**Background**

We build household machines for a large appliance brand, which reopens our price every year. It wants a small cordless robot that mops hard floors in flats and puts a fine water mist into the room's air as it goes. The buyers are people who want the daily wipe done unattended and won't set up an app or a map.

**Goals**

- Pull a damp mop pad over tile, laminate and sealed wood at 0.12 m/s or more. The pad can hold 100 g of water.
- Get away from walls and furniture legs without help.
- Carry at least 40 ml of water for the mist, filled and emptied without tools.
- Run for 90 minutes on a charge.
- One press starts and stops everything.
- The pad comes off by hand for washing.

**Constraints**

- Volume: 100,000 a year.
- Cost: 11 US dollars ex works, with a reduction expected each year.
- Height: 70 mm at most, to pass under low furniture.
- Width: 300 mm at most in either direction, loose fibres included, to pass between chair legs.
- Mass: 900 g at most, dry, with pad.
- The rating label is agreed with the brand: 3.7 V, 3 W.
- Charging: from any 5 V USB-A outlet, within 4 hours.
- Loads: a hand leaning on the middle of the top with 100 N; a finger pushing with 50 N on the start control or on any fitted trim.
- Environment: indoors, on wet floors with hair and dust. Water spilt on top while filling must not reach the electrics.

---

The label sets the power. Three watts at 3.7 V is 0.8 A for driving and mist together. Making the mist with heat is out: boiling off 40 ml in 90 minutes takes 40 × 2,260 J / 5,400 s = 17 W. A 16 mm ultrasonic disc fed by a wick draws about 0.35 A, or 1.3 W. That leaves 0.45 A for moving.

**One motor to roll and to turn**

The usual layout has two driven wheels, each with its own motor and reducer, plus bump sensors to tell them when to turn. It would fit in 300 mm, but it doubles the drive and adds sensors, and I don't want to spend the 11 dollars there. So I want one motor that finds its own way out.

Both wheels go on one axle in a turret that swivels freely under the middle of the body. A motor inside the turret would need slip rings, over a wet floor. I fix the motor in the body instead and send the torque down a vertical shaft on the swivel axis. A 17-tooth pinion on that shaft drives a 30-tooth crown gear on the axle. While the body can move, the tyres grip and the wheels roll. When it is blocked, the tyres slip and the pinion carries the turret round until the wheels point somewhere free. No wire crosses the joint.

Height decides the stack. The wheels are 35 mm, the roof of their well is at 38.5 mm, the gearbox ends at 56.8 and the top is at 60. Wheels of 45 mm would lift everything by 10 mm and use up the whole 70. The motor stands beside the well, shaft upward, because its 27 mm can would not fit above the wheels.

**Sharing 9.3 N between pad and tyres**

With 50 g of water in the tank and 100 g in the pad, the robot weighs about 9.3 N. What the pad carries, the tyres lose. A sprung turret would fix the share, but it costs parts. I let the height of the body do it: the tray's underside is 8.5 mm above the floor, and the chenille is bought to bear 80 to 100 Pa, damp, at that height. On 0.034 m² that is 2.7 to 3.4 N, so the tyres keep about 6.3 N.

At a pad friction of 0.5 to 0.8 the drag is 1.35 to 2.7 N, which at a 17.5 mm radius asks 24 to 48 mN m of the axle. A small 260 motor gives 1.2 mN m at 6,250 rpm. Three spur stages at module 0.6 make (59/19)² × 80/19 = 40.6 to 1, and the crown pair brings it to 71.6. With 30 % lost in the spur gears and a tenth in the crown pair, the axle gets 54 mN m at 87 rpm, or 0.16 m/s.

If the tyres' friction is 0.7, they slip at 0.7 × 6.3 = 4.4 N. That is 77 mN m at the axle and 44 at the vertical shaft. I estimate the swivel's friction at 12 mN m greased and 23 dry, so the turret turns. The motor then gives 1.5 to 1.7 mN m, above its rating but far below its 5.5 at stall, and only for the seconds that a turn takes.

The turret housing is acetal, because it slides on both the axle and the swivel's bushes. Its 7.8 mm journal runs in two bought flanged bushes, 15 mm over the flanges. The lower flange takes the weight. A clip 0.5 mm above the upper one works only when the robot is lifted.

The leaning hand sizes the axle. 109 N on two wheels is 55 N each, 15.5 mm outside the axle's seat: 850 N mm on a 3 mm shaft, or about 320 MPa. Soft stainless 304 yields near 220 MPa, so the axle is stainless 420, headed from wire with its collar and hexagon, then hardened. The vertical shaft sees no such bending and stays 304.

**Pieces for 100,000 a year**

Every rigid plastic piece that we make is injection moulded, mostly with 1° of draft on walls and 0.6° on ribs and bosses. Most housing pieces are ABS, 2.4 mm thick in shell, panel and tray. Acetal and nylon go where something slides or meshes, and acetal also into the wheel hubs; nylon and acetal alternate at each mesh. The crown pinion, the output gear and the hubs are pressed on knurled shaft ends with bores of 2.95 mm on 3 mm, which strains them by 1.7 %. Foam and pad cloth are die cut. One tapping screw, 2.6 x 8, does all 35 screwed places in the plastics. The motor, the 18650 cell, the bushes and the plugs are common types with several makers, which helps when the price is reopened.

The top panel's underside is 0.8 mm above the gearbox lid. If the panel sags further under a hand, the lid catches it. Seven gussets on the gearbox case lead the wheels' load out to the wall of the well. Under the button, two legs stop on the circuit board near its screws, so that the switch doesn't take the whole 50 N. Behind each side grille the shell has five upright bars, 6.6 mm deep, for the same push.

**Water above the electrics**

A removable tank would need a valve and a latch. I build the tank in and fill it from above: the mist plate snaps off upward and draws the silicone fill plug with it. To empty the tank, the user tips the robot. Under the plate, a collar on the panel squeezes a foam gasket on the tank's lid from 4 to 2.8 mm. The spill therefore stays in a closed basin that drains into the tank or overflows outside. Water in the groove round the panel runs through a spout and a standpipe down to the pad. At the button, water could run through the 0.2 mm gap on to the circuit board. A soft polyurethane film, 0.2 mm thick, therefore covers the button and is glued to the panel all round it. Between glue and button it spans 2 mm, so the switch's travel of 0.25 mm stretches it by less than 1 %. The cell lies on saddles 5 mm above the tray's floor, under a strap that also roofs it.

**Leads, assembly and service**

Four leads run from keyed plugs on the main board to motor, cell, mist disc and button; slotted ribs hold all but the short one to the mist disc. The button's lead has a 120 mm loop, so the cover can lie beside the tray while plugged in.

The drive is built up on the gearbox case: bushes, turret housing, clip, shaft, motor, gears, lid, then axle and turret disc. It drops into the tray, followed by the board, cell and mist unit. The cover closes with six screws from below. The pad goes on last, held by four hook patches, six tabs round the well and an elastic hem. The wick is changed from above, behind two screws.

**What holds, and what is still open**

- Speed, 0.12 m/s: the motor gives 0.16 at the rated load, which covers the highest drag I expect. That drag also asks a friction of nearly 0.6 from the tyres, so the speed on wet floors is to be tested.
- Getting free: to be tested. The torque margin is about two even with a dry swivel.
- Water, 40 ml: met, about 52 ml to the brim.
- 90 minutes: 1.5 Ah / 0.8 A = 1.9 h; to be tested, also on an aged cell.
- 3.7 V, 3 W: to be tested. At the highest drag the motor takes 0.46 A and the full mist 0.35, which is already 3.0 W without the controller and the lamp. While the tyres slip in a turn, the motor takes about 0.63 A, and with the full mist that would be 0.98 × 3.7 = 3.6 W. So the controller keeps the total within 3 W: it turns the mist down when the pad drags hard, and off in turns. This limit is part of the firmware that is still to be written. At the highest drag the motor's 0.46 × 3.7 = 1.7 W leaves 1.3 W for mist, controller and lamp, and in a turn the motor alone takes 0.63 × 3.7 = 2.3 W; the weaker mist is to be tested.
- Charging in 4 h: 1.5 Ah at 0.5 A is 3 h plus the slow end of the charge; to be tested.
- One press for everything: to be tested. The controller's firmware is still to be written.
- Height: met, 60.2 mm of 70 over the button's film. Width: met, under 270 mm of 300 over the longest strands.
- Mass: about 795 g by estimate, to be weighed.
- Pad off by hand, tank filled and emptied without tools: met by the layout. The pull that lifts the plate, about 6 N by estimate, is to be tested.
- 100 N on top: the axle holds by calculation, at 320 MPa where hardened 420 yields above 1,000; the rest of the load path, from the panel to the hubs, is to be tested. 50 N on button, grilles and mist plate: to be tested.
- Spilt water: to be tested, at the button too. A test must also show that the button still clicks and comes back under its film.
- 11 dollars: not costed, and neither is the yearly reduction. Both must be worked out from makers' prices and assembly times before release. The single motor, the unsprung turret, the built-in tank and the common screw serve it.

Three weak spots stay open. The harder-worked tyre must pass on half of a usual 1.8 N drag plus 0.23 N from the shaft's twist, which needs a friction of 1.13 / 3.15 = 0.36; with the tank empty it is 0.39. A soapy floor may give less, and then the robot stands and slips. If tests on wet floors show that, the plain tyres need a tread or softer rubber, or the pad must carry less. The weight share depends on the stiffness of a bought cloth, so each batch needs checking: damp and pressed to 6 to 7 mm, it must bear 80 to 100 Pa, or it goes back. And only grease seals the swivel against the hair and water that the tyres carry up into the well, so a long run on a wet, hairy floor must show that it still turns. If it binds, a seal ring has to be added round the lower bush's flange.

design.py (build123d, millimetres) builds the pieces and their assembly, and ends with product, the parts list, where each made piece names the folder of its shop programs. Its other words: bodies: what moves as one, the first standing still; joins: how the copies of a body hold; joints: a tree, each at 0 in the pose drawn; couples: gears, screws, belts and cables; rolls: how it runs on the floor; springs: their two ends; cables: drawn only; order: each copy with the way it comes from, and how far; show: about six seconds of the product at work; along: threaded on before the wire is fixed; beside: lies by the product; in_place: wound, tied or threaded where it sits; yearly: how many are made in a year; spec: the ratings, loads, sizes and flows of such a product; drives: what moves each axis; tools: tool points with their payload. Part 1 of 3:

FILE: design.py
"""S3 floor mopping robot: a chenille pad dragged by a bump-and-go turret, with a mist maker on top.

Housing pieces have their origin on the swivel axis at floor level; the others have their own.
"""
import math
import random

from build123d import *
from build123d.topology import SkipClean


# Body
PAD = 260
HEIGHT = 60
BODY = 230  # across the wall's foot
CORNER_R = 86
STRAIGHT = BODY / 2 - CORNER_R  # half of a side's straight run
WALL = 2.4  # shell, panel and tray
THIN = 1.8  # inner mouldings
RIB = 1.4
DRAFT = 1
FINE_DRAFT = 0.6  # ribs, bosses and bores
PLAY = 0.2
INSIDE_R = 0.8
TRAY_Z = 8.5  # so high that the pile is only laid over, and the tyres carry two thirds of the weight
FLOOR_Z = TRAY_Z + WALL
RIM_Z = 59
RIM_BEVEL, RIM_BLEND = 1.5, 0.8
GROOVE_INSET, GROOVE_Z = 8, 55.5
DECK_INSET = 17.5
DECK_Z = GROOVE_Z - WALL
PANEL_INSET = 13.7
CEILING_Z = HEIGHT - WALL
LIP_H, LIP_T = 6, 1.5  # the tray's lip inside the shell

# The groove drains on to the pad: an upstand behind the panel's skirt, a sump behind the mist plate, and a spout in the tray's standpipe
UPSTAND_INSET, UPSTAND_Z = PANEL_INSET + WALL + 0.25, CEILING_Z - PLAY
SUMP_AT, SUMP_L, SUMP_W, SUMP_Z = (11, 104), 46, 4.8, 52.5
DRAIN_AT, DRAIN_D = (SUMP_AT[0] + (SUMP_L - SUMP_W) / 2, SUMP_AT[1]), 4
SPOUT_D, SPOUT_Z = DRAIN_D + 2 * RIB, 33
STANDPIPE_BORE, STANDPIPE_Z = SPOUT_D + 0.8, SPOUT_Z + 4

# Tapping screws and their bosses
SCREW_D, SCREW_L, SCREW_HEAD_D, SCREW_HEAD_H = 2.6, 8, 4.9, 2.16
PILOT_D, PILOT_DEEP = 2.1, 7.5
CLEAR_D, HEAD_ROOM_D = 2.9, 5.8
BOSS_D = 5.6
CASE_SCREWS = [(92, 42), (54, 88), (-92, 42), (-92, -42), (54, -88), (92, -42)]
CASE_TOWER_Z = 45
PANEL_SCREWS = [(73, 73), (-73, 73), (-73, -73), (73, -73), (44, 91), (-44, 91)]  # the last two hold the panel down on the tank's gasket
PANEL_BOSS_Z = 49

# Button
BUTTON_Y, BUTTON_L, BUTTON_W = -79, 33, 23
BEZEL, BEZEL_DEEP = 2, 0.6
FILM_EDGE, FILM_T = 4, 0.2  # the film over the button is glued on the panel round the bezel
BUTTON_FLANGE, BUTTON_FLANGE_T = 1.8, 1.4
BUTTON_FLOAT = 0.4  # between flange and panel, so that no tolerance holds the switch down
BUTTON_FLANGE_Z = -WALL - BUTTON_FLOAT - BUTTON_FLANGE_T
BUTTON_STOP_X, BUTTON_STOP_GAP = 17.2, 0.55  # two legs meet the board after the click
TACT_H, TACT_BODY_H, TACT_TRAVEL = 5, 3.5, 0.25  # 6 x 6 x 5 tact switch
KEY_BOARD_TOP, KEY_BOARD_L, KEY_BOARD_W, KEY_SCREW_X = 49.6, 58, 20, 24.5
KEY_SOCKET_X, KEY_BOARD_END = -43, -48  # the lead's socket hangs under the board, beside the cell

# Mist plate and grilles
MIST_Y, PLATE_L, PLATE_W, PLATE_T, MIST_HOLE_D = 83, 73, 32, 1.8, 9
PLATE_LEDGE = 3.2
HATCH_L, HATCH_W = PLATE_L - 2 * PLATE_LEDGE, PLATE_W - 2 * PLATE_LEDGE
NOTCH_W, NOTCH_DEEP = 14, 2.6  # a fingernail gets under the plate
GRILLE_L, GRILLE_H, GRILLE_T, GRILLE_R, GRILLE_Z = 51, 29, 1.4, 2, 36.5
GRILLE_LEDGE = 1.2
SLOT_L, SLOT_H, SLOT_PITCH, SLOT_ROW_PITCH, SLOT_DROP = 13, 3.8, 16, 7, 1
MULLIONS, MULLION_DEEP = [k * SLOT_PITCH / 2 for k in range(-2, 3)], 8  # the shell's bars behind a grille bear a finger's push
GRILLE_HOOK_W, GRILLE_HOOK_T, GRILLE_BARB, GRILLE_NOSE = 6, 1, 0.8, 2.2
PLATE_HOOK_W, PLATE_HOOK_T, PLATE_BARB, PLATE_NOSE = 4, 1, 0.6, 1.5
CATCH_DEEP = 9  # from the outer face to where the hooks catch
COLLAR_Z = HEIGHT - CATCH_DEEP  # the hatch's collar reaches down to the tank's gasket
GRILLE_HOOK_X, PLATE_HOOK_X = GRILLE_L / 2 - GRILLE_LEDGE - 0.1, PLATE_L / 2 - PLATE_LEDGE - 0.6

# Turret well
WELL_R, WELL_WALL, WELL_Z = 58.5, 2.2, 4.2
WELL_OUT_R = WELL_R + WELL_WALL
TABS, TAB_W, TAB_OUT, TAB_T = 6, 9, 2.5, 2.2

# Turret and wheels
TURRET_R, DISC_Z = 57, 4.5
WHEEL_D, WHEEL_W, WHEEL_X, TYRE_T = 35, 25, 25.5, 2.5  # WHEEL_X: the inner side
AXLE_Z = WHEEL_D / 2
TYRE_SIDE, TYRE_EYE_D, TYRE_STRETCH = 1.5, 11, 1
TYRE_LIP, TYRE_LIP_D, SPLINES, SPLINE_H = 1.2, 27.6, 12, 0.4  # the lip hooks over the hub's end, and splines bite into the rubber
NOSE_D, NOSE_X = 9, 23.1
RIM_R, RIM_START, RIM_END = WHEEL_D / 2 - TYRE_T, WHEEL_X + TYRE_SIDE - NOSE_X, WHEEL_X + WHEEL_W - TYRE_LIP - NOSE_X  # from the nose's end
WINDOW_X, WINDOW_END_R, WINDOW_W = 22.5, 54.6, 33
POCKET_R, POCKET_END_X, FENDER_T = 20, 51.5, 1.5  # 2 mm round a tyre, which grows to 36 as it is stretched on
FENDER_Z, FENDER_GAP = 36, 22  # the fenders are open at the top, and stay 2.5 under the well's roof
DISC_SCREW_R, DISC_SCREW_ANGLES = 20.5, (33, 90, 213, 270)
DISC_SCREW_Z = 12
SHAFT_D, SHAFT_BORE_D, SHAFT_PRESS_D, AXLE_L = 3, 3.2, 2.95, 74  # the knurls carry the torque, so the bores are strained by 1.7 % only
HUB_SEAT_L, HUB_GRIP_L, AIR_HOLE_D = AXLE_L / 2 - NOSE_X, 8.5, 1.4  # hubs and gears are pressed home on the shafts' ends, and the air gets out
AXLE_COLLAR_D, AXLE_COLLAR_T, AXLE_HEX, AXLE_HEX_PRESS = 5.5, 2, 3.3, 3.27  # the crown gear's shoulder and seat
AXLE_FLOAT = 0.1  # between that collar and its stop; the crown's teeth allow 0.17
SHAFT_COLLAR_D, SHAFT_COLLAR_T = 4.6, 0.9  # the crown pinion's shoulder
CHAMBER_R, CHAMBER_Z = 15.5, 32.5  # crown gear chamber; its wall and the pockets' are the axle's seats
WASHER_D, WASHER_BORE_D, WASHER_T = 7, 3.2, 0.5  # nylon washer M3
CROWN_HUB_X = 14.4  # through the washer it bears on a flat of that wall, which keeps the teeth in mesh

# Swivel bearing: two bushes, flanges outward, with grease between them
FLANGED_BUSH_BORE = 8  # shaft diameter
FLANGED_BUSH_OD = 10  # housing bore
FLANGED_BUSH_L = 5.5  # length in all, flange included
FLANGED_BUSH_FLANGE = 15  # flange diameter
FLANGED_BUSH_T = 1  # flange thickness
FLANGED_BUSH_CH = 0.8  # length of the lead-in outside
BEARING_L = 15  # over both flanges
BUSH_RIBS, BUSH_SEAT_D = 8, FLANGED_BUSH_OD - 0.1  # crush ribs grip them
BUSH_Z, TOP_BUSH_Z = CHAMBER_Z + FLANGED_BUSH_T, CHAMBER_Z + BEARING_L - FLANGED_BUSH_T
GREASE_Z, GREASE_H = CHAMBER_Z + FLANGED_BUSH_L, BEARING_L - 2 * FLANGED_BUSH_L
CLIP_GROOVE_D, CLIP_D, CLIP_T, CLIP_MOUTH = 6, 12, 0.7, 4.9  # DIN 6799 6
CLIP_Z = CHAMBER_Z + BEARING_L + 0.5  # a cocked turret takes 0.2 of this gap, so the clip meets the flange only when the robot is lifted
JOURNAL_D, JOURNAL_Z = FLANGED_BUSH_BORE - PLAY, CLIP_Z + CLIP_T + 1.1
SHAFT_GUIDE_Z = CHAMBER_Z + 2.5  # the drive shaft bears in the journal up to here

# Gearing: (59 / 19)^2 x 80 / 19 x 30 / 17 = 71.6 to 1; 6,250 rpm at the rated load gives 87 rpm and 0.16 m/s
MODULE, PRESSURE_ANGLE, BACKLASH, CROWN_BACKLASH = 0.6, 20, 0.12, 0.2
PINION_TEETH, WHEEL_TEETH, OUTPUT_TEETH = 19, 59, 80
CROWN_PINION_TEETH, CROWN_TEETH = 17, 30
STAGE, LAST_STAGE = MODULE * (PINION_TEETH + WHEEL_TEETH) / 2, MODULE * (PINION_TEETH + OUTPUT_TEETH) / 2
STAGE_RATIO, LAST_RATIO, CROWN_RATIO = WHEEL_TEETH / PINION_TEETH, OUTPUT_TEETH / PINION_TEETH, CROWN_TEETH / CROWN_PINION_TEETH
FACE_W, PINION_W, WEB, HUB_D = 3, 4, 1.6, 6
OUTPUT_Z, SECOND_Z, FIRST_Z = 43.3, 47, 50.7  # undersides of the three wheels
BELL_D, BELL_Z = FLANGED_BUSH_FLANGE + 2, JOURNAL_Z + 0.3  # the output gear is dished over the swivel's bearing
SHAFT_TOP_Z, OUTPUT_TOP_Z = 55.3, 56.5
MOTOR_PINION_Z, MOTOR_PINION_W = 49.5, 5
CROWN_PINION_Z, CROWN_PINION_W = 25, 4.5
CROWN_ROOT_X = 6.1  # 0.4 beyond the pinion's tips
AXLE_COLLAR_X = CROWN_ROOT_X - AXLE_COLLAR_T
CROWN_RINGS = (8.4, 9, 9.5, 10)  # radii at which the crown's teeth are laid out
PIN_D, PIN_L, PIN_BORE_D, PIN_SEAT_D = 2, 16, 2.2, 2.04  # ISO 2338 2 x 16, shut in between case and lid
PIN_Z = 39.6

# Gearbox and 260 motor
GEARBOX_Z, GEARBOX_FLOOR_Z, GEARBOX_SPLIT_Z, GEARBOX_ROOF_Z = 38.5, 40.5, 48, 55
GEAR_ROOM_R, GEAR_ROOM_L = 26, 65
GUSSET_H, GUSSET_END_H, GUSSET_ANGLES = 7, 2.5, (90, 120, 150, 180, 210, 240, 270)  # they lead the wheels' load out to the well's wall
LID_SCREWS = [(x, y) for x in (6, 60) for y in (-31.5, 31.5)]
DRIVE_SCREW_R, DRIVE_SCREW_ANGLES = 67, (45, 135, 225, 315)
MOTOR_X, MOTOR_Z = LAST_STAGE + 2 * STAGE, 45.5
MOTOR_D, MOTOR_FLATS, MOTOR_L, MOTOR_CAP, MOTOR_TAB_L, MOTOR_TAB_Y = 24.2, 18.3, 26.9, 6, 3.5, 8
MOTOR_SHAFT_D, MOTOR_SHAFT_L, MOTOR_BOSS_D, MOTOR_BOSS_H, MOTOR_SCREW_Y = 2, 8, 8, 2, 7.5
MOTOR_PRESS_D = 1.97  # the pinion's bore, on the shaft's knurl
MOTOR_RATED, MOTOR_STALL, MOTOR_RPM, EFFICIENCY = 0.0012, 0.0055, 6250, 0.7  # N m

# Cell: on saddles in a walled bay, under a strap that roofs it
CELL_D, CELL_L, CELL_Y = 18.6, 68, -85  # 18650 with its protection board, in a sleeve
CELL_Z, SADDLE_X = FLOOR_Z + 5 + CELL_D / 2, 22
BAY_L, BAY_W, BAY_WALL, BAY_Z = CELL_L + 1, CELL_D + 1, 1.6, CELL_Z - 3
CUSHION_L, CUSHION_W, CUSHION_T, CUSHION_SQUEEZE = 40, 14, 3, 1  # foam in the strap presses the cell on its saddles
STRAP_L, STRAP_W, STRAP_H = BAY_L + 7, BAY_W + 4, CELL_D / 2 + CUSHION_T - CUSHION_SQUEEZE  # inside
STRAP_SCREW_Y, STRAP_EAR = 16.8, 3.4

# Mist unit. Lid, gasket and the panel's collar make a closed basin, which drains into the tank and overflows outside
TANK_L, TANK_W, TANK_WALL, TANK_Z, TANK_LID_T = 70, 32, 1.6, 45.8, 2.4
TANK_LID_Z = TANK_Z + TANK_LID_T
TANK_SCREWS = [(-30, -20.5), (30, -20.5)]  # from the mist outlet
LID_REST_X, LID_REST_W, LID_REST_STEM = 38.3, 6, 3.2  # two rests of T section under the lid's ends, clear of the weld's bead
BASIN_L, BASIN_W, GASKET_W, GASKET_T = 67.2, 24.8, 4, 4  # the collar squeezes the gasket by 30 %
GASKET_L, GASKET_OUT_W = BASIN_L + 2 * GASKET_W, BASIN_W + 2 * GASKET_W
LID_RIM_T, LID_RIM_H = 1.4, 2
LID_L, LID_W = GASKET_L + 2 * (PLAY + LID_RIM_T), GASKET_OUT_W + 2 * (PLAY + LID_RIM_T)
MIST_WIRE_D, MIST_WIRES = 0.8, (-0.6, 0.6)
SEAL_AT, SEAL_L, SEAL_W, SEAL_DEEP = (-18, -(BASIN_W + GASKET_W) / 2), 5, 3, 1.2  # the disc's lead is potted under the gasket
FILL_X, FILL_D, PLUG_WALL, PLUG_SQUEEZE = 22, 14, 1.5, 0.15
PLUG_POST_D, PLUG_POST_L, PLUG_STRETCH, VENT_D = 6, 5.5, 0.5, 1.3  # the plug is stretched over a post of the mist plate
MIST_DISC_D, MIST_DISC_T = 16, 0.6
RING_D, RING_BORE_D, RING_H, RING_SQUEEZE = 20, 11, 4, 0.6
RETAINER_Z, RETAINER_SCREW_R, RETAINER_ANGLE = TANK_LID_Z + RING_H - RING_SQUEEZE, 14.5, -32
MIST_DISC_Z = (TANK_LID_Z + RETAINER_Z - MIST_DISC_T) / 2
WICK_D, WICK_TUBE_Z, WICK_SLOT_W, WICK_SLOT_Z = 8, 15.5, 3, 24.5
SPRING_D, SPRING_WIRE, SPRING_L, SPRING_FREE_L = 7, 0.35, 6, 10
SPRING_Z = FLOOR_Z + TANK_WALL

# Main board, in the rear corner; its Y runs out along the diagonal
BOARD_ANGLE, BOARD_Y, BOARD_Z, BOARD_T = 45, 99, 27, 1.6
BOARD_L, BOARD_W, BOARD_CUT = 54, 46, (11, 6)
BOARD_SCREWS, BOARD_HOLE_D = [(-22, 10), (22, 10), (0, -18)], 2.9
USB_AT, SWITCH_AT = (-9, 21), (8, 19.5)
SWITCH_TRAVEL, SWITCH_PITCH, SWITCH_H, SWITCH_HOLE_D = 2.2, 4.7, 6.5, 1.6  # SS12D11
SOCKETS = {"Cell": (-9, -18, 3), "Button": (-20, -18, 4), "Motor": (9, -18, 2), "Mist": (21, -10, 2)}  # x, y, ways
PH_PITCH, PH_W, PH_H, PH_PLUG_TOP, PH_HOLE_D = 2, 4.5, 6, 8, 0.75  # JST PH
PORT_W, PORT_Z = 38, 34.5

# Wire forks: x, y, the way the wires run, height of the slot's floor
TRAY_FORKS = [(-76, 8, 90, 18), (-66, -46, 125, 18), (-84, -16, 90, 18), (-56, -95, 150, 18)]
ROOF_FORKS, ROOF_FORK_Z = [(-10, 42, 170), (30, 38, 170)], GEARBOX_FLOOR_Z + 5.5
FORK_SLOT = 3

# Pad
CLOTH_T = 1
BACKING_Z = TRAY_Z - CLOTH_T
PAD_HOLE_D, BINDING_D = 122, 131
HEM_Z = 16.5
ROLL_R, ROLL_Z = 7, 9  # the fringe's matted core
STRAND_D, STRAND_PITCH, PILE_PITCH = 3.4, 5.4, 6.6
STRAND_LENGTHS, STRAY = (8, 10, 12), 3
STRAND_ROWS = (-36, -11, 14, 39, 64)  # degrees above level
PATCH_L, PATCH_W, PATCH_CORNER, PATCH_R = 36, 18, 3, 96  # hook tape
PATCH_RECESS = 0.6  # the hooks stand out of it into the pad's loops

# Charging lead
LEAD_AT, LEAD_ANGLE, LEAD_D = (-51, -194), 62, 3
LEAD_LAPS = [(76, 10, 48, 15), (70, 8, 42, 14), (62, 6, 0, 0)]  # length and half width of each far loop, length and width of each near one
LEAD_RISE = 3.3
PLUG_A, PLUG_A_GRIP_L = Pos(11, -29, 4) * Rot(0, 0, 186), 22

UP = (Align.CENTER, Align.CENTER, Align.MIN)
DOWN = (Align.CENTER, Align.CENTER, Align.MAX)
CUT = Mode.SUBTRACT
LEAN = math.tan(math.radians(DRAFT))
BOARD = Rot(0, 0, BOARD_ANGLE) * Pos(0, BOARD_Y, 0)


def polar(r, angle):
    return r * math.cos(math.radians(angle)), r * math.sin(math.radians(angle))


def on_board(x, y, z=0):
    """A place on the main board, in the robot's frame."""
    return tuple((BOARD * Pos(x, y, z)).position)


DISC_SCREWS = [polar(DISC_SCREW_R, a) for a in DISC_SCREW_ANGLES]
DRIVE_SCREWS = [polar(DRIVE_SCREW_R, a) for a in DRIVE_SCREW_ANGLES]
STRAP_SCREWS = [(0, CELL_Y + side * STRAP_SCREW_Y) for side in (1, -1)]
KEY_SOCKET = Pos(KEY_SOCKET_X, BUTTON_Y, KEY_BOARD_TOP - BOARD_T) * Rot(0, 0, 90) * Rot(180, 0, 0)
KEY_SCREWS = [(side * KEY_SCREW_X, BUTTON_Y) for side in (1, -1)]
GRILLE_X = BODY / 2 - (GRILLE_Z - FLOOR_Z) * LEAN
GRILLES = [Rot(0, 0, a) * Pos(GRILLE_X, 0, GRILLE_Z) * Rot(0, -DRAFT, 0) * Location(Plane.YZ) for a in (0, 180)]


def plan(inset, z):
    """The body's outline at height z, smaller all round by inset."""
    with BuildSketch(Plane.XY.offset(z)) as sketch:
        RectangleRounded(BODY - 2 * inset, BODY - 2 * inset, CORNER_R - inset)
    return sketch.sketch


def oblong(length, width, z, at=(0, 0)):
    with BuildSketch(Plane.XY.offset(z)) as sketch:
        with Locations(at):
            SlotOverall(length, width)
    return sketch.sketch


def oblong_rect(length, width, z, at=(0, 0), angle=0, r=0):
    with BuildSketch(Plane.XY.offset(z)) as sketch:
        with Locations(at):
            RectangleRounded(length, width, r, rotation=angle) if r else Rectangle(length, width, rotation=angle)
    return sketch.sketch


def posts(places, d, root, tip, mode=Mode.ADD, draft=FINE_DRAFT):
    """Round bosses or cored holes, d across at their tip and wider toward their root."""
    wide = d / 2 + abs(tip - root) * math.tan(math.radians(draft))
    with Locations(*[(x, y, min(root, tip)) for x, y, *_ in places]):
        if not draft:
            Cylinder(d / 2, abs(tip - root), align=UP, mode=mode)
        else:
            Cone(*((wide, d / 2) if tip > root else (d / 2, wide)), abs(tip - root), align=UP, mode=mode)


def holes(places, d, z0, z1):
    posts(places, d, z0, z1, CUT, draft=0)


def lead_ins(places, d, z, way, size=0.4):
    """Chamfers at the mouths of holes that run from z, up (1) or down (-1)."""
    posts(places, d, z, z + way * size, CUT, draft=45)


def pilots(places, z, way, deep=PILOT_DEEP):
    holes(places, PILOT_D, z, z + way * deep)
    lead_ins(places, PILOT_D, z, way, 0.25)


def towers(places, top):
    """Screw bosses on the tray, on pedestals that are cored from below."""
    shoulder = top - PILOT_DEEP
    posts(places, BOSS_D + 2, FLOOR_Z, shoulder, draft=DRAFT)
    posts(places, BOSS_D, shoulder, top, draft=DRAFT)
    posts(places, BOSS_D - 1.2, TRAY_Z, shoulder - 1.6, CUT, DRAFT)
    pilots(places, top, -1)


def rib(a, b, root, tip, thick=RIB):
    middle, angle = ((a[0] + b[0]) / 2, (a[1] + b[1]) / 2), math.degrees(math.atan2(b[1] - a[1], b[0] - a[0]))
    extrude(oblong_rect(math.dist(a, b), thick, root, middle, angle), tip - root, taper=FINE_DRAFT)


def fork(x, y, angle, root, seat):
    """A slotted rib that holds wires."""
    extrude(oblong_rect(1.6, FORK_SLOT + 4, root, (x, y), angle), seat + 7 - root, taper=FINE_DRAFT)
    extrude(oblong_rect(4, FORK_SLOT, seat + 7, (x, y), angle), -7, taper=FINE_DRAFT, mode=CUT)


def hooks(x, top, width, thick, barb, nose, ramp=0):
    """Two snap hooks that hang from top and catch outward, at +-x."""
    catch = -CATCH_DEEP
    with BuildSketch(Plane.XZ) as sketch:
        with BuildLine():
            Polyline((x - thick - 0.1, top), (x, top), (x, catch), (x + barb, catch - ramp), (x + barb, catch - ramp - 0.3),
                     (x - 0.1, catch - ramp - nose), (x - thick, catch - ramp - nose), close=True)
        make_face()
        mirror(about=Plane.YZ)
    extrude(sketch.sketch, width / 2, both=True)


def edges_at(builder, z):
    return builder.edges().filter_by_position(Axis.Z, z - 0.01, z + 0.01)


def turned(*profile):
    """The half section (r, z) of a round piece."""
    with BuildSketch(Plane.XZ) as sketch:
        with BuildLine():
            Polyline(*profile, close=True)
        make_face()
    return sketch.sketch


# ---------------------------------------------------------------- outside

def make_shell():
    under_rim = RIM_Z - WALL
    with BuildPart() as shell:
        extrude(plan(0, FLOOR_Z), RIM_Z - FLOOR_Z, taper=DRAFT)
        chamfer(shell.edges().group_by(Axis.Z)[-1], RIM_BEVEL)
        extrude(plan(WALL, FLOOR_Z), under_rim - FLOOR_Z, taper=DRAFT, mode=CUT)
        fillet(edges_at(shell, under_rim), INSIDE_R)
        extrude(plan(GROOVE_INSET - 2, under_rim), DECK_Z - under_rim, taper=DRAFT)
        for side in (1, -1):
            for y in (GRILLE_HOOK_X + 0.9, -GRILLE_HOOK_X - 0.9):  # the grilles' hooks catch behind these ribs
                rib((side * (GRILLE_X - CATCH_DEEP + 0.05), y), (side * (GRILLE_X - WALL + 0.6), y), under_rim, GRILLE_Z - GRILLE_HOOK_W / 2 - 1, 1.6)
            for y in MULLIONS:
                rib((side * (GRILLE_X - MULLION_DEEP), y), (side * (GRILLE_X - WALL / 2), y), under_rim, GRILLE_Z - GRILLE_H / 2 - 3, THIN)
        extrude(plan(GROOVE_INSET, RIM_Z), GROOVE_Z - RIM_Z, taper=3 * DRAFT, mode=CUT)
        fillet(shell.faces().filter_by(Plane.XY).sort_by(Axis.Z)[-1].edges(), RIM_BLEND)
        # upstand, lower under the mist plate's seat; sump and spout
        extrude(plan(UPSTAND_INSET, GROOVE_Z), UPSTAND_Z - GROOVE_Z)
        extrude(plan(DECK_INSET, GROOVE_Z), UPSTAND_Z - GROOVE_Z, mode=CUT)
        extrude(oblong(PLATE_L + 4.4, PLATE_W + 4.4, UPSTAND_Z, (0, MIST_Y)), HEIGHT - PLATE_T - THIN - PLAY - UPSTAND_Z, mode=CUT)
        extrude(oblong(SUMP_L + 3, SUMP_W + 3, DECK_Z, SUMP_AT), SUMP_Z - 1.5 - DECK_Z)
        posts([DRAIN_AT], SPOUT_D, SUMP_Z - 1.5, SPOUT_Z)
        chamfer(edges_at(shell, SPOUT_Z), 0.4)
        extrude(oblong(SUMP_L, SUMP_W, GROOVE_Z, SUMP_AT), SUMP_Z - GROOVE_Z, taper=DRAFT, mode=CUT)
        posts([DRAIN_AT], DRAIN_D, SUMP_Z, SPOUT_Z, CUT)
        # the deck under the panel is open but for its screw ears
        with BuildSketch(Plane.XY.offset(DECK_Z)):
            RectangleRounded(BODY - 2 * DECK_INSET, BODY - 2 * DECK_INSET, CORNER_R - DECK_INSET)
            with Locations(*CASE_SCREWS):
                Circle(7, mode=CUT)
            with Locations(*PANEL_SCREWS):
                Circle(10, mode=CUT)
        extrude(amount=WALL, mode=CUT)
        posts(CASE_SCREWS, BOSS_D, DECK_Z, CASE_TOWER_Z)
        pilots(CASE_SCREWS, CASE_TOWER_Z, 1, DECK_Z - CASE_TOWER_Z)
        posts(PANEL_SCREWS, BOSS_D + 4, DECK_Z, PANEL_BOSS_Z - THIN, draft=DRAFT)
        posts(PANEL_SCREWS, BOSS_D + 2 * PLAY, GROOVE_Z, PANEL_BOSS_Z, CUT, DRAFT)
        holes(PANEL_SCREWS, CLEAR_D, PANEL_BOSS_Z - THIN, PANEL_BOSS_Z)
        add([grille_opening(side) for side in (1, -1)], mode=CUT)
        add(port_notch(), mode=CUT)
    return shell.part


def grille_opening(side, reach=3):
    """A grille's rebate, and the windows between the bars behind it."""
    place = GRILLES[side < 0]
    with BuildSketch(Plane.XY.offset(-WALL - 0.1), mode=Mode.PRIVATE) as windows:
        RectangleRounded(GRILLE_L - 2 * GRILLE_LEDGE, GRILLE_H - 2 * GRILLE_LEDGE, 1)
        with Locations(*[(x, 0) for x in MULLIONS]):
            Rectangle(THIN, GRILLE_H, mode=CUT)
    with BuildPart(mode=Mode.PRIVATE) as opening:
        extrude(place * oblong_rect(GRILLE_L + PLAY, GRILLE_H + PLAY, -GRILLE_T, r=GRILLE_R + PLAY / 2), reach, (side, 0, 0))
        extrude(windows.sketch.moved(place), WALL, (side, 0, 0))
    return opening.part


def port_notch():
    """Room for the tray's port wall"""
    with BuildPart(mode=Mode.PRIVATE) as notch:
        with BuildSketch(Plane(BOARD * Location(Plane.XZ))):
            with Locations((0, FLOOR_Z)):
                Trapezoid(PORT_W + 2 * PLAY, PORT_Z + PLAY - FLOOR_Z, 90 - 2 * DRAFT, align=(Align.CENTER, Align.MIN))
        extrude(amount=-BODY / 7)
    return notch.part


def nail_notch():
    with BuildPart(mode=Mode.PRIVATE) as notch:
        extrude(oblong_rect(NOTCH_W, 6, HEIGHT, (0, MIST_Y + PLATE_W / 2 + 2)), -NOTCH_DEEP, taper=DRAFT)
    return notch.part


def make_top_panel():
    ledge_z = HEIGHT - PLATE_T
    mist, button = (0, MIST_Y), (0, BUTTON_Y)
    with BuildPart() as panel:
        extrude(plan(PANEL_INSET, GROOVE_Z), HEIGHT - GROOVE_Z, taper=DRAFT)
        fillet(panel.edges().group_by(Axis.Z)[-1], 0.8)
        extrude(plan(PANEL_INSET + WALL, GROOVE_Z), CEILING_Z - GROOVE_Z, taper=DRAFT, mode=CUT)
        # ribs keep clear of the gearbox
        for side in (1, -1):
            rib((-80, side * 58), (80, side * 58), CEILING_Z, CEILING_Z - 4)
            rib((-80, side * 34), (80, side * 34), CEILING_Z, CEILING_Z - 4)
            for x in (-64, -32, 32, 64):
                rib((x, side * 34), (x, side * 58), CEILING_Z, CEILING_Z - 3)
        for x in (-64, -32):
            rib((x, -34), (x, 34), CEILING_Z, CEILING_Z - 3)
        # seat of the mist plate, with a nail notch behind it
        extrude(oblong(PLATE_L + 3.4, PLATE_W + 3.4, CEILING_Z, mist), ledge_z - THIN - CEILING_Z)
        extrude(oblong(PLATE_L + 2 * PLAY, PLATE_W + 2 * PLAY, HEIGHT, mist), -PLATE_T, mode=CUT)
        # the hatch's collar walls the filler off from the inside
        extrude(oblong(HATCH_L + 2 * RIB, HATCH_W + 2 * RIB, ledge_z - THIN, mist), COLLAR_Z - ledge_z + THIN, taper=FINE_DRAFT)
        extrude(oblong(HATCH_L + 0.1, HATCH_W + 0.1, COLLAR_Z, mist), ledge_z - COLLAR_Z, taper=FINE_DRAFT, mode=CUT)
        for x in (PLATE_HOOK_X + 1, -PLATE_HOOK_X - 1):  # the plate's hooks catch under these
            rib((x, MIST_Y - PLATE_HOOK_W / 2 - 1), (x, MIST_Y + PLATE_HOOK_W / 2 + 1), ledge_z, COLLAR_Z, THIN)
        add(nail_notch(), mode=CUT)
        extrude(oblong(BUTTON_L + 2 * BEZEL, BUTTON_W + 2 * BEZEL, HEIGHT, button), -BEZEL_DEEP, mode=CUT)
        extrude(oblong(BUTTON_L + 2 * PLAY, BUTTON_W + 2 * PLAY, HEIGHT, button), -WALL, mode=CUT)
        posts(PANEL_SCREWS, BOSS_D, CEILING_Z, PANEL_BOSS_Z)
        pilots(PANEL_SCREWS, PANEL_BOSS_Z, 1, CEILING_Z - PANEL_BOSS_Z)
        posts(KEY_SCREWS, BOSS_D, CEILING_Z, KEY_BOARD_TOP)
        pilots(KEY_SCREWS, KEY_BOARD_TOP, 1, CEILING_Z - KEY_BOARD_TOP)
    return panel.part


def make_button():
    """Its face lies on z = 0."""
    flange_z, flange_top, board = BUTTON_FLANGE_Z, BUTTON_FLANGE_Z + BUTTON_FLANGE_T, KEY_BOARD_TOP - HEIGHT
    with BuildPart() as button:
        extrude(oblong(BUTTON_L, BUTTON_W, flange_top), -flange_top)
        fillet(button.edges().group_by(Axis.Z)[-1], 0.5)
        extrude(oblong(BUTTON_L + 2 * BUTTON_FLANGE, BUTTON_W + 2 * BUTTON_FLANGE, flange_z), BUTTON_FLANGE_T)
        extrude(oblong(BUTTON_L - 3, BUTTON_W - 3, flange_z), -flange_z - 1.5, mode=CUT)
        fillet(edges_at(button, -1.5), INSIDE_R)
        for angle, size in ((0, BUTTON_L), (90, BUTTON_W)):  # a cross stiffens the face and bears on the switch
            rib(polar(size / 2 - 1, angle), polar(1 - size / 2, angle), -1.5, flange_z, 1.1)
            rib(polar(3, angle), polar(-3, angle), -1.5, board + TACT_H, 1.1)
        for x in (BUTTON_STOP_X, -BUTTON_STOP_X):
            rib((x, -3), (x, 3), flange_z, board + BUTTON_STOP_GAP, 1.2)
    return button.part


def make_button_film():
    """It keeps spilt water out of the gap round the button. Only its edge is glued, so the button moves freely under it."""
    edge = 2 * (BEZEL + FILM_EDGE)
    with BuildPart() as film:
        extrude(oblong(BUTTON_L + edge, BUTTON_W + edge, 0), FILM_T)
    return film.part


def make_mist_plate():
    """Its face lies on z = 0. The hooks' catches slope at 45 degrees, so that a fingernail lifts it, and it draws the fill plug with it."""
    with BuildPart() as plate:
        extrude(oblong(PLATE_L, PLATE_W, -PLATE_T), PLATE_T)
        holes([(0, 0)], MIST_HOLE_D, -PLATE_T, 0)
        fillet(plate.edges().group_by(Axis.Z)[-1], 0.5)
        hooks(PLATE_HOOK_X, -PLATE_T, PLATE_HOOK_W, PLATE_HOOK_T, PLATE_BARB, PLATE_NOSE, ramp=PLATE_BARB)
        # the fill plug's post
        posts([(FILL_X, 0)], PLUG_POST_D, -PLATE_T, -PLATE_T - PLUG_POST_L)
        chamfer(edges_at(plate, -PLATE_T - PLUG_POST_L), 0.4)
        posts([(FILL_X, 0)], PLUG_POST_D - 2.4, -PLATE_T - PLUG_POST_L, -PLATE_T, CUT)
    return plate.part


def make_grille():
    """Its face lies on z = 0."""
    with BuildPart() as grille:
        with BuildSketch(Plane.XY.offset(-GRILLE_T)):
            RectangleRounded(GRILLE_L, GRILLE_H, GRILLE_R)
            with Locations((0, -SLOT_DROP)):
                with GridLocations(SLOT_PITCH, SLOT_ROW_PITCH, 3, 3):
                    RectangleRounded(SLOT_L, SLOT_H, 1.6, mode=CUT)
        extrude(amount=GRILLE_T)
        fillet(grille.faces().sort_by(Axis.Z)[-1].edges(), 0.3)
        hooks(GRILLE_HOOK_X, -GRILLE_T, GRILLE_HOOK_W, GRILLE_HOOK_T, GRILLE_BARB, GRILLE_NOSE)
    return grille.part


def make_base_tray():
    ribs_z = FLOOR_Z + 4
    tab_places = PolarLocations(WELL_OUT_R + TAB_OUT / 2, TABS, 30)
    with BuildPart() as tray:
        extrude(plan(0, TRAY_Z), WALL)
        fillet(tray.edges().group_by(Axis.Z)[0], 1.5)
        extrude(plan(WALL + PLAY, FLOOR_Z), LIP_H, taper=DRAFT)
        chamfer(tray.edges().group_by(Axis.Z)[-1], 0.4)
        extrude(plan(WALL + PLAY + LIP_T, FLOOR_Z + LIP_H), -LIP_H, taper=DRAFT, mode=CUT)
        extrude(BOARD * oblong_rect(PORT_W - 4, BOARD_W, FLOOR_Z + LIP_H, (0, BOARD_W / 2)), -LIP_H, taper=DRAFT, mode=CUT)
        add(port_wall())
        for angle in DRIVE_SCREW_ANGLES:
            rib(polar(WELL_R + 1, angle), polar(STRAIGHT * math.sqrt(2) + CORNER_R - 3.5, angle), FLOOR_Z, ribs_z)
            rib(polar(WELL_R + 1, angle), polar(DRIVE_SCREW_R, angle), FLOOR_Z, GEARBOX_Z - PILOT_DEEP - 0.5, THIN)
        for x, y in CASE_SCREWS:
            rib(polar(WELL_R + 1, math.degrees(math.atan2(y, x))) if abs(x) > abs(y) else (x, y * 1.23), (x, y), FLOOR_Z, ribs_z)
        for x, y in CASE_SCREWS:
            if abs(x) > abs(y):
                rib((x, y), (x * 1.2, y), FLOOR_Z, ribs_z)
        for x in (92, -92):
            rib((x, -42), (x, 42), FLOOR_Z, ribs_z)
        # turret well; its rim and six tabs hold the pad's bound hole, and spilt water drains through the windows over them
        posts([(0, 0)], 2 * (WELL_OUT_R - (GEARBOX_Z - FLOOR_Z) * math.tan(math.radians(FINE_DRAFT))), FLOOR_Z, GEARBOX_Z)
        posts([(0, 0)], 2 * WELL_OUT_R, TRAY_Z, WELL_Z, draft=0)
        with BuildSketch(Plane.XY.offset(WELL_Z)):
            with tab_places:
                with Locations((-0.5, 0)):
                    Rectangle(TAB_OUT + 1, TAB_W)
        extrude(amount=TAB_T)
        with BuildSketch(Plane.XY.offset(TRAY_Z)):
            with tab_places:
                Rectangle(TAB_OUT + 1, TAB_W + 1)
            Circle(WELL_OUT_R, mode=CUT)
        extrude(amount=WALL, mode=CUT)
        posts([(0, 0)], 2 * WELL_R, WELL_Z, GEARBOX_Z, CUT)
        # cell bay, standpipe, tank pocket and wire forks
        extrude(oblong_rect(BAY_L + 2 * BAY_WALL, BAY_W + 2 * BAY_WALL, FLOOR_Z, (0, CELL_Y), r=2), BAY_Z - FLOOR_Z, taper=FINE_DRAFT)
        extrude(oblong_rect(BAY_L + 0.2, BAY_W + 0.2, BAY_Z, (0, CELL_Y), r=INSIDE_R), FLOOR_Z - BAY_Z, taper=FINE_DRAFT, mode=CUT)
        for x in (SADDLE_X, -SADDLE_X):
            rib((x, CELL_Y - BAY_W / 2 - 0.6), (x, CELL_Y + BAY_W / 2 + 0.6), FLOOR_Z, BAY_Z - 1, BAY_WALL)
        with Locations((0, CELL_Y, CELL_Z + PLAY)):
            Cylinder(CELL_D / 2 + PLAY, CELL_L, rotation=(0, 90, 0), mode=CUT)
        posts([DRAIN_AT], STANDPIPE_BORE + 2 * RIB, FLOOR_Z, STANDPIPE_Z)
        posts([DRAIN_AT], STANDPIPE_BORE, TRAY_Z, STANDPIPE_Z, CUT)
        extrude(oblong(TANK_L + 2.4, TANK_W + 2.4, FLOOR_Z, (0, MIST_Y)), 3)
        extrude(oblong(TANK_L - 0.6, TANK_W - 0.6, FLOOR_Z, (0, MIST_Y)), 3, mode=CUT)
        for side in (1, -1):  # the tank hangs from its lid on these rests, so its welded height doesn't set the gasket's squeeze
            x = side * LID_REST_X
            rib((x, MIST_Y - LID_REST_W / 2), (x, MIST_Y + LID_REST_W / 2), FLOOR_Z, TANK_Z, THIN)
            rib((x, MIST_Y), (x + side * LID_REST_STEM, MIST_Y), FLOOR_Z, TANK_Z, THIN)
        for x, y, angle, seat in TRAY_FORKS:
            fork(x, y, angle, FLOOR_Z, seat)
        # bosses
        posts(STRAP_SCREWS, BOSS_D, FLOOR_Z, CELL_Z)
        posts(STRAP_SCREWS, PILOT_D - 0.2, CELL_Z, FLOOR_Z, CUT)
        lead_ins(STRAP_SCREWS, PILOT_D, CELL_Z, -1, 0.25)
        towers(DRIVE_SCREWS, GEARBOX_Z)
        towers([(x, MIST_Y + y) for x, y in TANK_SCREWS], TANK_Z)
        towers([on_board(*at) for at in BOARD_SCREWS], BOARD_Z)
        posts(CASE_SCREWS, HEAD_ROOM_D + 3.4, FLOOR_Z, CASE_TOWER_Z, draft=DRAFT)
        posts(CASE_SCREWS, HEAD_ROOM_D, TRAY_Z, CASE_TOWER_Z - THIN, CUT, DRAFT)
        holes(CASE_SCREWS, CLEAR_D, CASE_TOWER_Z - THIN, CASE_TOWER_Z)
        for angle in DRIVE_SCREW_ANGLES:
            extrude(oblong_rect(PATCH_W + 1, PATCH_L + 1, TRAY_Z, polar(PATCH_R, angle), angle, PATCH_CORNER + 0.5), PATCH_RECESS, mode=CUT)
    return tray.part


def port_wall():
    """The tray's share of the rear corner, notched for a micro-B plug's grip and the switch's lever"""
    rise, top = PORT_Z - FLOOR_Z, BOARD_Z + BOARD_T
    with BuildPart() as wall:
        extrude(plan(0, FLOOR_Z), rise, taper=DRAFT)
        extrude(plan(WALL + PLAY, PORT_Z), -rise, taper=DRAFT, mode=CUT)
        with BuildSketch(Plane(BOARD * Location(Plane.XZ))):
            with Locations((0, FLOOR_Z)):
                Trapezoid(PORT_W, rise, 90 - 2 * DRAFT, align=(Align.CENTER, Align.MIN))
            for x, width, sill in ((USB_AT[0], 12, top - 3), (SWITCH_AT[0], 7, top + 1)):
                with Locations((x, PORT_Z)):
                    Trapezoid(width, PORT_Z - sill, 90 - 2 * DRAFT, rotation=180, align=(Align.CENTER, Align.MIN), mode=CUT)
        extrude(amount=-BODY / 4, mode=Mode.INTERSECT)
    return wall.part


# ---------------------------------------------------------------- turret

def axle_seats():
    with Locations((0, 0, AXLE_Z)):
        Cylinder(SHAFT_BORE_D / 2, 2 * WINDOW_X + 2, rotation=(0, 90, 0), mode=CUT)


def thrust_flat(root):
    """Half of the flat that takes the crown gear's thrust; its draft brings it to the washer's back."""
    x = CROWN_HUB_X + WASHER_T - 0.05 + RIB / 2
    rib((x, -WASHER_D / 2 - 1.3), (x, WASHER_D / 2 + 1.3), root, AXLE_Z)


def make_turret_disc():
    floor = DISC_Z + THIN
    with BuildPart() as disc:
        posts([(0, 0)], 2 * TURRET_R - 0.4, AXLE_Z, DISC_Z, draft=DRAFT)
        fillet(disc.edges().group_by(Axis.Z)[0], 0.8)
        posts([(0, 0)], 2 * (TURRET_R - THIN), AXLE_Z, floor, CUT)
        fillet(edges_at(disc, floor), INSIDE_R)
        # crown chamber, axle seats and wheel pockets
        posts([(0, 0)], 2 * (CHAMBER_R + THIN), floor, AXLE_Z)
        for side in (1, -1):
            rib((side * (WINDOW_X - 0.9), -POCKET_R - 1), (side * (WINDOW_X - 0.9), POCKET_R + 1), floor, AXLE_Z, THIN)
            rib((side * CHAMBER_R, 0), (side * (WINDOW_X - 1), 0), floor, AXLE_Z - 4.5, 1.4)
            for y in (POCKET_R + 0.9, -POCKET_R - 0.9):
                rib((side * (WINDOW_X - THIN), y), (side * POCKET_END_X, y), floor, AXLE_Z, THIN)
            rib((0, side * CHAMBER_R), (0, side * (TURRET_R - 1)), floor, floor + 5)
        with BuildSketch(Plane.XY.offset(DISC_Z)) as windows:
            Circle(WINDOW_END_R)
            Rectangle(2 * TURRET_R, WINDOW_W, mode=Mode.INTERSECT)
            Rectangle(2 * WINDOW_X, 2 * TURRET_R, mode=CUT)
            fillet(windows.vertices(), 1.5)
        extrude(amount=THIN + INSIDE_R, mode=CUT)
        posts([(0, 0)], 2 * CHAMBER_R, AXLE_Z, floor, CUT)
        thrust_flat(floor)
        stop_x = AXLE_COLLAR_X - AXLE_FLOAT - RIB / 2 + (AXLE_Z - floor) * math.tan(math.radians(FINE_DRAFT))
        rib((stop_x, -AXLE_COLLAR_D), (stop_x, AXLE_COLLAR_D), floor, AXLE_Z)  # the axle's collar meets it before the teeth mesh tight
        axle_seats()
        posts(DISC_SCREWS, HEAD_ROOM_D + 3.2, floor, DISC_SCREW_Z + THIN + 2)
        posts(DISC_SCREWS, BOSS_D + 2 * PLAY, AXLE_Z, DISC_SCREW_Z + THIN, CUT)  # the housing's bosses locate here
        posts(DISC_SCREWS, HEAD_ROOM_D, DISC_Z, DISC_SCREW_Z, CUT)
        lead_ins(DISC_SCREWS, HEAD_ROOM_D, DISC_Z, 1, 0.5)
        holes(DISC_SCREWS, CLEAR_D, DISC_SCREW_Z, DISC_SCREW_Z + THIN)
    return disc.part


def fender(side, r, x0, x1):
    """Half a barrel over a wheel"""
    with BuildPart(mode=Mode.PRIVATE) as barrel:
        with BuildSketch(Plane.YZ.offset(side * (x0 + x1) / 2)):
            with Locations((0, AXLE_Z)):
                Circle(r)
        extrude(amount=x1 - x0, both=True)
        extrude(oblong_rect(x1 - x0, 3 * r, AXLE_Z, (side * (x0 + x1) / 2, 0)), 2 * r, taper=DRAFT, mode=Mode.INTERSECT)
    return barrel.part


def make_turret_housing():
    """Deck, fenders, crown chamber and journal"""
    deck, boss_z = AXLE_Z + THIN, DISC_SCREW_Z + THIN
    with BuildPart() as housing:
        posts([(0, 0)], 2 * TURRET_R, AXLE_Z, deck, draft=0)
        add([fender(side, POCKET_R + FENDER_T, WINDOW_X - THIN, POCKET_END_X + FENDER_T) for side in (1, -1)])
        split(bisect_by=Plane.XY.offset(FENDER_Z), keep=Keep.BOTTOM)
        posts([(0, 0)], 2 * (CHAMBER_R + THIN), deck, CHAMBER_Z, draft=DRAFT)
        extrude(oblong_rect(2 * WINDOW_X - 1, SHAFT_BORE_D + 2, deck), SHAFT_BORE_D / 2 - 0.2, taper=20)
        posts([(0, 0)], JOURNAL_D, CHAMBER_Z, JOURNAL_Z, draft=0)
        chamfer(housing.edges().group_by(Axis.Z)[-1], 0.4)
        for side in (1, -1):  # two flats keep the parting line off the bushes, and spread the grease
            extrude(oblong_rect(0.3, JOURNAL_D, BUSH_Z, (side * JOURNAL_D / 2, 0)), JOURNAL_Z - BUSH_Z, mode=CUT)
        revolve(turned((CLIP_GROOVE_D / 2, CLIP_Z), (JOURNAL_D, CLIP_Z), (JOURNAL_D, CLIP_Z + CLIP_T + 0.1), (CLIP_GROOVE_D / 2, CLIP_Z + CLIP_T + 0.1)), Axis.Z, mode=CUT)
        add([fender(side, POCKET_R, WINDOW_X, POCKET_END_X) for side in (1, -1)], mode=CUT)
        for side in (1, -1):
            extrude(oblong_rect(POCKET_END_X - WINDOW_X - 0.8, FENDER_GAP, FENDER_Z, (side * (WINDOW_X + POCKET_END_X) / 2, 0)), -3, mode=CUT)
        posts([(0, 0)], 2 * CHAMBER_R, AXLE_Z, CHAMBER_Z - THIN, CUT, DRAFT)
        fillet(edges_at(housing, CHAMBER_Z - THIN), INSIDE_R)
        thrust_flat(CHAMBER_Z - THIN)
        holes([(0, 0)], SHAFT_BORE_D, AXLE_Z, SHAFT_GUIDE_Z)
        posts([(0, 0)], SHAFT_BORE_D + 0.3, JOURNAL_Z, SHAFT_GUIDE_Z, CUT)
        lead_ins([(0, 0)], SHAFT_BORE_D, CHAMBER_Z - THIN, 1, 0.3)
        axle_seats()
        posts(DISC_SCREWS, BOSS_D, AXLE_Z, boss_z)
        posts(DISC_SCREWS, BOSS_D + 2, deck, boss_z + PILOT_DEEP + 1.2)
        pilots(DISC_SCREWS, boss_z, 1)
    return housing.part


def make_wheel_hub():
    """Along z from the nose's end."""
    rim_r, start, end, boss = RIM_R, RIM_START, RIM_END, HUB_SEAT_L
    with BuildPart() as hub:
        posts([(0, 0)], 2 * rim_r - 0.4, end, start)
        chamfer(hub.edges().group_by(Axis.Z)[0], 0.5)
        for k in range(SPLINES):
            angle = k * 360 / SPLINES
            rib(polar(rim_r - 1, angle), polar(rim_r + SPLINE_H, angle), end, start + 1.5, 1.6)
        posts([(0, 0)], NOSE_D, start, 0)
        posts([(0, 0)], 2 * (rim_r - THIN) - 0.4, end, start + THIN, CUT)  # cored, with four spokes
        posts([(0, 0)], HUB_D + 0.6, start + THIN, end - 7)
        fillet(edges_at(hub, start + THIN), INSIDE_R)
        for angle in (0, 90):
            rib(polar(rim_r - 1, angle), polar(1 - rim_r, angle), start + THIN, end - 8)
        holes([(0, 0)], SHAFT_PRESS_D, 0, boss)
        posts([(0, 0)], SHAFT_D + 0.1, 0, boss - HUB_GRIP_L, CUT, DRAFT)
        posts([(0, 0)], AIR_HOLE_D, end, boss, CUT)
        lead_ins([(0, 0)], SHAFT_BORE_D, 0, 1)
    return hub.part


def make_tyre():
    """Along z from its inner side; soft rubber, 50 Shore A, that is stretched over the hub."""
    with BuildPart() as tyre:
        Cylinder(WHEEL_D / 2, WHEEL_W, align=UP)
        fillet(tyre.edges().filter_by(GeomType.CIRCLE), 1.2)
        holes([(0, 0)], WHEEL_D - 2 * TYRE_T - TYRE_STRETCH, TYRE_SIDE, WHEEL_W - TYRE_LIP)
        holes([(0, 0)], TYRE_LIP_D, WHEEL_W - TYRE_LIP, WHEEL_W)
        holes([(0, 0)], TYRE_EYE_D, 0, TYRE_SIDE)
    return tyre.part


def rod(d, length):
    with BuildPart() as part:
        Cylinder(d / 2, length, align=UP)
        chamfer(part.edges().filter_by(GeomType.CIRCLE), d / 10)
    return part.part


def collared(length, start, d, thick):
    """The half section (r, z) of a pointed shaft with a collar."""
    r, point, end = SHAFT_D / 2, SHAFT_D / 10, start + thick
    return [(0, 0), (r - point, 0), (r, point), (r, start), (d / 2 - point, start), (d / 2, start + point), (d / 2, end - point), (d / 2 - point, end),
            (r, end), (r, length - point), (r - point, length), (0, length)]


AXLE_SECTION = collared(AXLE_L, AXLE_L / 2 + AXLE_COLLAR_X, AXLE_COLLAR_D, AXLE_COLLAR_T)
AXLE_HEX_Z, AXLE_HEX_L = AXLE_L / 2 + CROWN_ROOT_X, 7.5
DRIVE_SHAFT_L = SHAFT_TOP_Z - CROWN_PINION_Z

DRIVE_SHAFT_SECTION = collared(DRIVE_SHAFT_L, CROWN_PINION_W, SHAFT_COLLAR_D, SHAFT_COLLAR_T)


def hexagon(flats, z):
    with BuildSketch(Plane.XY.offset(z)) as sketch:
        RegularPolygon(flats / 2, 6, major_radius=False)
    return sketch.sketch


def make_axle():
    """Knurled under the hubs, and hardened to bear a hand that leans on the robot. The crown gear passes the knurl freely to its hexagon"""
    with BuildPart() as axle:
        revolve(turned(*AXLE_SECTION), Axis.Z)
        extrude(hexagon(AXLE_HEX, AXLE_HEX_Z), AXLE_HEX_L)
    return axle.part


def make_drive_shaft():
    """Knurled under the pinion, which is pressed up to the collar, and under the output gear"""
    with BuildPart() as shaft:
        revolve(turned(*DRIVE_SHAFT_SECTION), Axis.Z)
    return shaft.part


# ---------------------------------------------------------------- gears

def half_tooth(teeth, r):
    """Half the angle, in radians, that an involute tooth takes at radius r."""
    involute = lambda a: math.tan(a) - a
    pitch_r, pressure = MODULE * teeth / 2, math.radians(PRESSURE_ANGLE)
    return (math.pi * MODULE - BACKLASH) / (4 * pitch_r) + involute(pressure) - involute(math.acos(min(1, pitch_r * math.cos(pressure) / r)))


def gear(teeth, z):
    """A spur gear's outline, with a tooth on +x."""
    pitch_r = MODULE * teeth / 2
    root, tip = pitch_r - 1.25 * MODULE, pitch_r + MODULE
    foot = max(root, pitch_r * math.cos(math.radians(PRESSURE_ANGLE)))
    at = lambda r, side: polar(r, side * math.degrees(half_tooth(teeth, r)))
    with BuildLine() as tooth:
        for side in (1, -1):
            ThreePointArc(at(foot, side), at((foot + tip) / 2, side), at(tip, side))
            if foot > root:
                Line(at(root, side), at(foot, side))
        Line(at(tip, -1), at(tip, 1))
        Line(at(root, 1), polar(root, 360 / teeth - math.degrees(half_tooth(teeth, root))))
    rim = Wire([edge.rotate(Axis.Z, 360 * k / teeth) for k in range(teeth) for edge in tooth.edges()])
    with BuildSketch(Plane.XY.offset(z)) as sketch:
        add(Face(rim))
    return sketch.sketch


def cored(inner_d, outer_d, z0, z1):
    """A ring groove between hub and rim."""
    lean = (z1 - z0) * math.tan(math.radians(FINE_DRAFT))
    revolve(turned((inner_d / 2, z0), (outer_d / 2, z0), (outer_d / 2 - abs(lean), z1), (inner_d / 2 + abs(lean), z1)), Axis.Z, mode=CUT)


RIM_BORE_D, OUTPUT_RIM_BORE_D = (MODULE * (teeth - 2.5) - 2 * THIN for teeth in (WHEEL_TEETH, OUTPUT_TEETH))


def make_compound_gear():
    """The wheel stands on z = 0, and the pinion hangs under it."""
    with BuildPart() as part:
        extrude(gear(WHEEL_TEETH, 0), FACE_W)
        cored(MODULE * (PINION_TEETH + 3), RIM_BORE_D, 0, FACE_W - WEB)
        extrude(gear(PINION_TEETH, 0), -PINION_W)
        cored(4.6, 7, -PINION_W, 0)
        holes([(0, 0)], PIN_BORE_D, -PINION_W, FACE_W)
        lead_ins([(0, 0)], PIN_BORE_D, -PINION_W, 1, 0.3)
    return part.part


def make_first_gear():
    return make_compound_gear()


def make_second_gear():
    return make_compound_gear()


def make_output_gear():
    """Its hub is pressed home on the shaft's end, and runs in the gearbox lid."""
    bell, seat, top = BELL_Z - OUTPUT_Z, SHAFT_TOP_Z - OUTPUT_Z, OUTPUT_TOP_Z - OUTPUT_Z
    with BuildPart() as part:
        extrude(gear(OUTPUT_TEETH, 0), FACE_W)
        posts([(0, 0)], OUTPUT_RIM_BORE_D, FACE_W, WEB, CUT)
        posts([(0, 0)], BELL_D + 2 * RIB, WEB, bell + WEB)
        posts([(0, 0)], BELL_D, 0, bell, CUT)
        fillet(edges_at(part, bell), INSIDE_R)
        posts([(0, 0)], HUB_D, bell + WEB, top, draft=0)
        chamfer(part.edges().group_by(Axis.Z)[-1], 0.3)
        holes([(0, 0)], SHAFT_PRESS_D, bell, seat)
        holes([(0, 0)], AIR_HOLE_D, seat, top)
        lead_ins([(0, 0)], SHAFT_PRESS_D, bell, 1, 0.3)
    return part.part


def make_motor_pinion():
    """It is pressed home on the end of the motor's shaft."""
    seat = MOTOR_Z + MOTOR_SHAFT_L - MOTOR_PINION_Z
    with BuildPart() as part:
        extrude(gear(PINION_TEETH, 0), MOTOR_PINION_W)
        cored(5.2, 7.4, 0, MOTOR_PINION_W - WEB)
        holes([(0, 0)], MOTOR_PRESS_D, 0, seat)
        holes([(0, 0)], MOTOR_SHAFT_D / 2, seat, MOTOR_PINION_W)
        lead_ins([(0, 0)], MOTOR_PRESS_D, 0, 1, 0.3)
    return part.part


def make_crown_pinion():
    with BuildPart() as part:
        extrude(gear(CROWN_PINION_TEETH, 0), CROWN_PINION_W)
        holes([(0, 0)], SHAFT_PRESS_D, 0, CROWN_PINION_W)
        lead_ins([(0, 0)], SHAFT_PRESS_D, 0, 1, 0.3)
        lead_ins([(0, 0)], SHAFT_PRESS_D, CROWN_PINION_W, -1, 0.3)
    return part.part


def make_crown_gear():
    """z runs along the axle from the swivel axis. At each radius a tooth is the rack that the pinion rolls on there."""
    tip_z, base_r = MODULE * (CROWN_PINION_TEETH / 2 - 0.75), MODULE * CROWN_PINION_TEETH / 2 * math.cos(math.radians(PRESSURE_ANGLE))
    with BuildPart() as tooth:
        for r in CROWN_RINGS:
            rolling = max(r, MODULE * CROWN_TEETH / 2) / CROWN_RATIO
            slope = math.tan(math.acos(base_r / rolling))
            half = rolling * (math.pi / CROWN_PINION_TEETH - half_tooth(CROWN_PINION_TEETH, rolling)) - CROWN_BACKLASH / 2 - 0.15 * max(0, MODULE * CROWN_TEETH / 2 - r)
            tip, root = half - (rolling - tip_z) * slope, min(half + (CROWN_ROOT_X - rolling) * slope, 0.85)
            with BuildSketch(Plane.YZ.offset(r)):
                Polygon((-tip, tip_z), (tip, tip_z), (root, CROWN_ROOT_X), (-root, CROWN_ROOT_X), align=None)
        loft(ruled=True)
    with BuildPart() as crown:
        posts([(0, 0)], 2 * CROWN_RINGS[-1] + 0.4, CROWN_ROOT_X, CROWN_ROOT_X + THIN, draft=0)
        posts([(0, 0)], WASHER_D, CROWN_ROOT_X + THIN, CROWN_HUB_X)
        fillet(edges_at(crown, CROWN_ROOT_X + THIN).sort_by(SortBy.LENGTH)[0], INSIDE_R)
        with PolarLocations(0, CROWN_TEETH):
            add(tooth.part)
        extrude(hexagon(AXLE_HEX_PRESS, CROWN_ROOT_X), CROWN_HUB_X - CROWN_ROOT_X, mode=CUT)
        lead_ins([(0, 0)], AXLE_HEX_PRESS - 0.1, CROWN_ROOT_X, 1, 0.5)
    return crown.part


# ---------------------------------------------------------------- gearbox

def gear_room(out, z):
    return oblong(GEAR_ROOM_L + 2 * (GEAR_ROOM_R + out), 2 * (GEAR_ROOM_R + out), z, (GEAR_ROOM_L / 2, 0))


def motor_outline(out, z, x=0):
    with BuildSketch(Plane.XY.offset(z)) as sketch:
        with Locations((x, 0)):
            Circle(MOTOR_D / 2 + out)
            Rectangle(MOTOR_FLATS + 2 * out, 2 * MOTOR_D, mode=Mode.INTERSECT)
    return sketch.sketch


PINS = [(LAST_STAGE, 0), (LAST_STAGE + STAGE, 0)]
MOTOR_SCREWS = [(MOTOR_X, side * MOTOR_SCREW_Y) for side in (1, -1)]
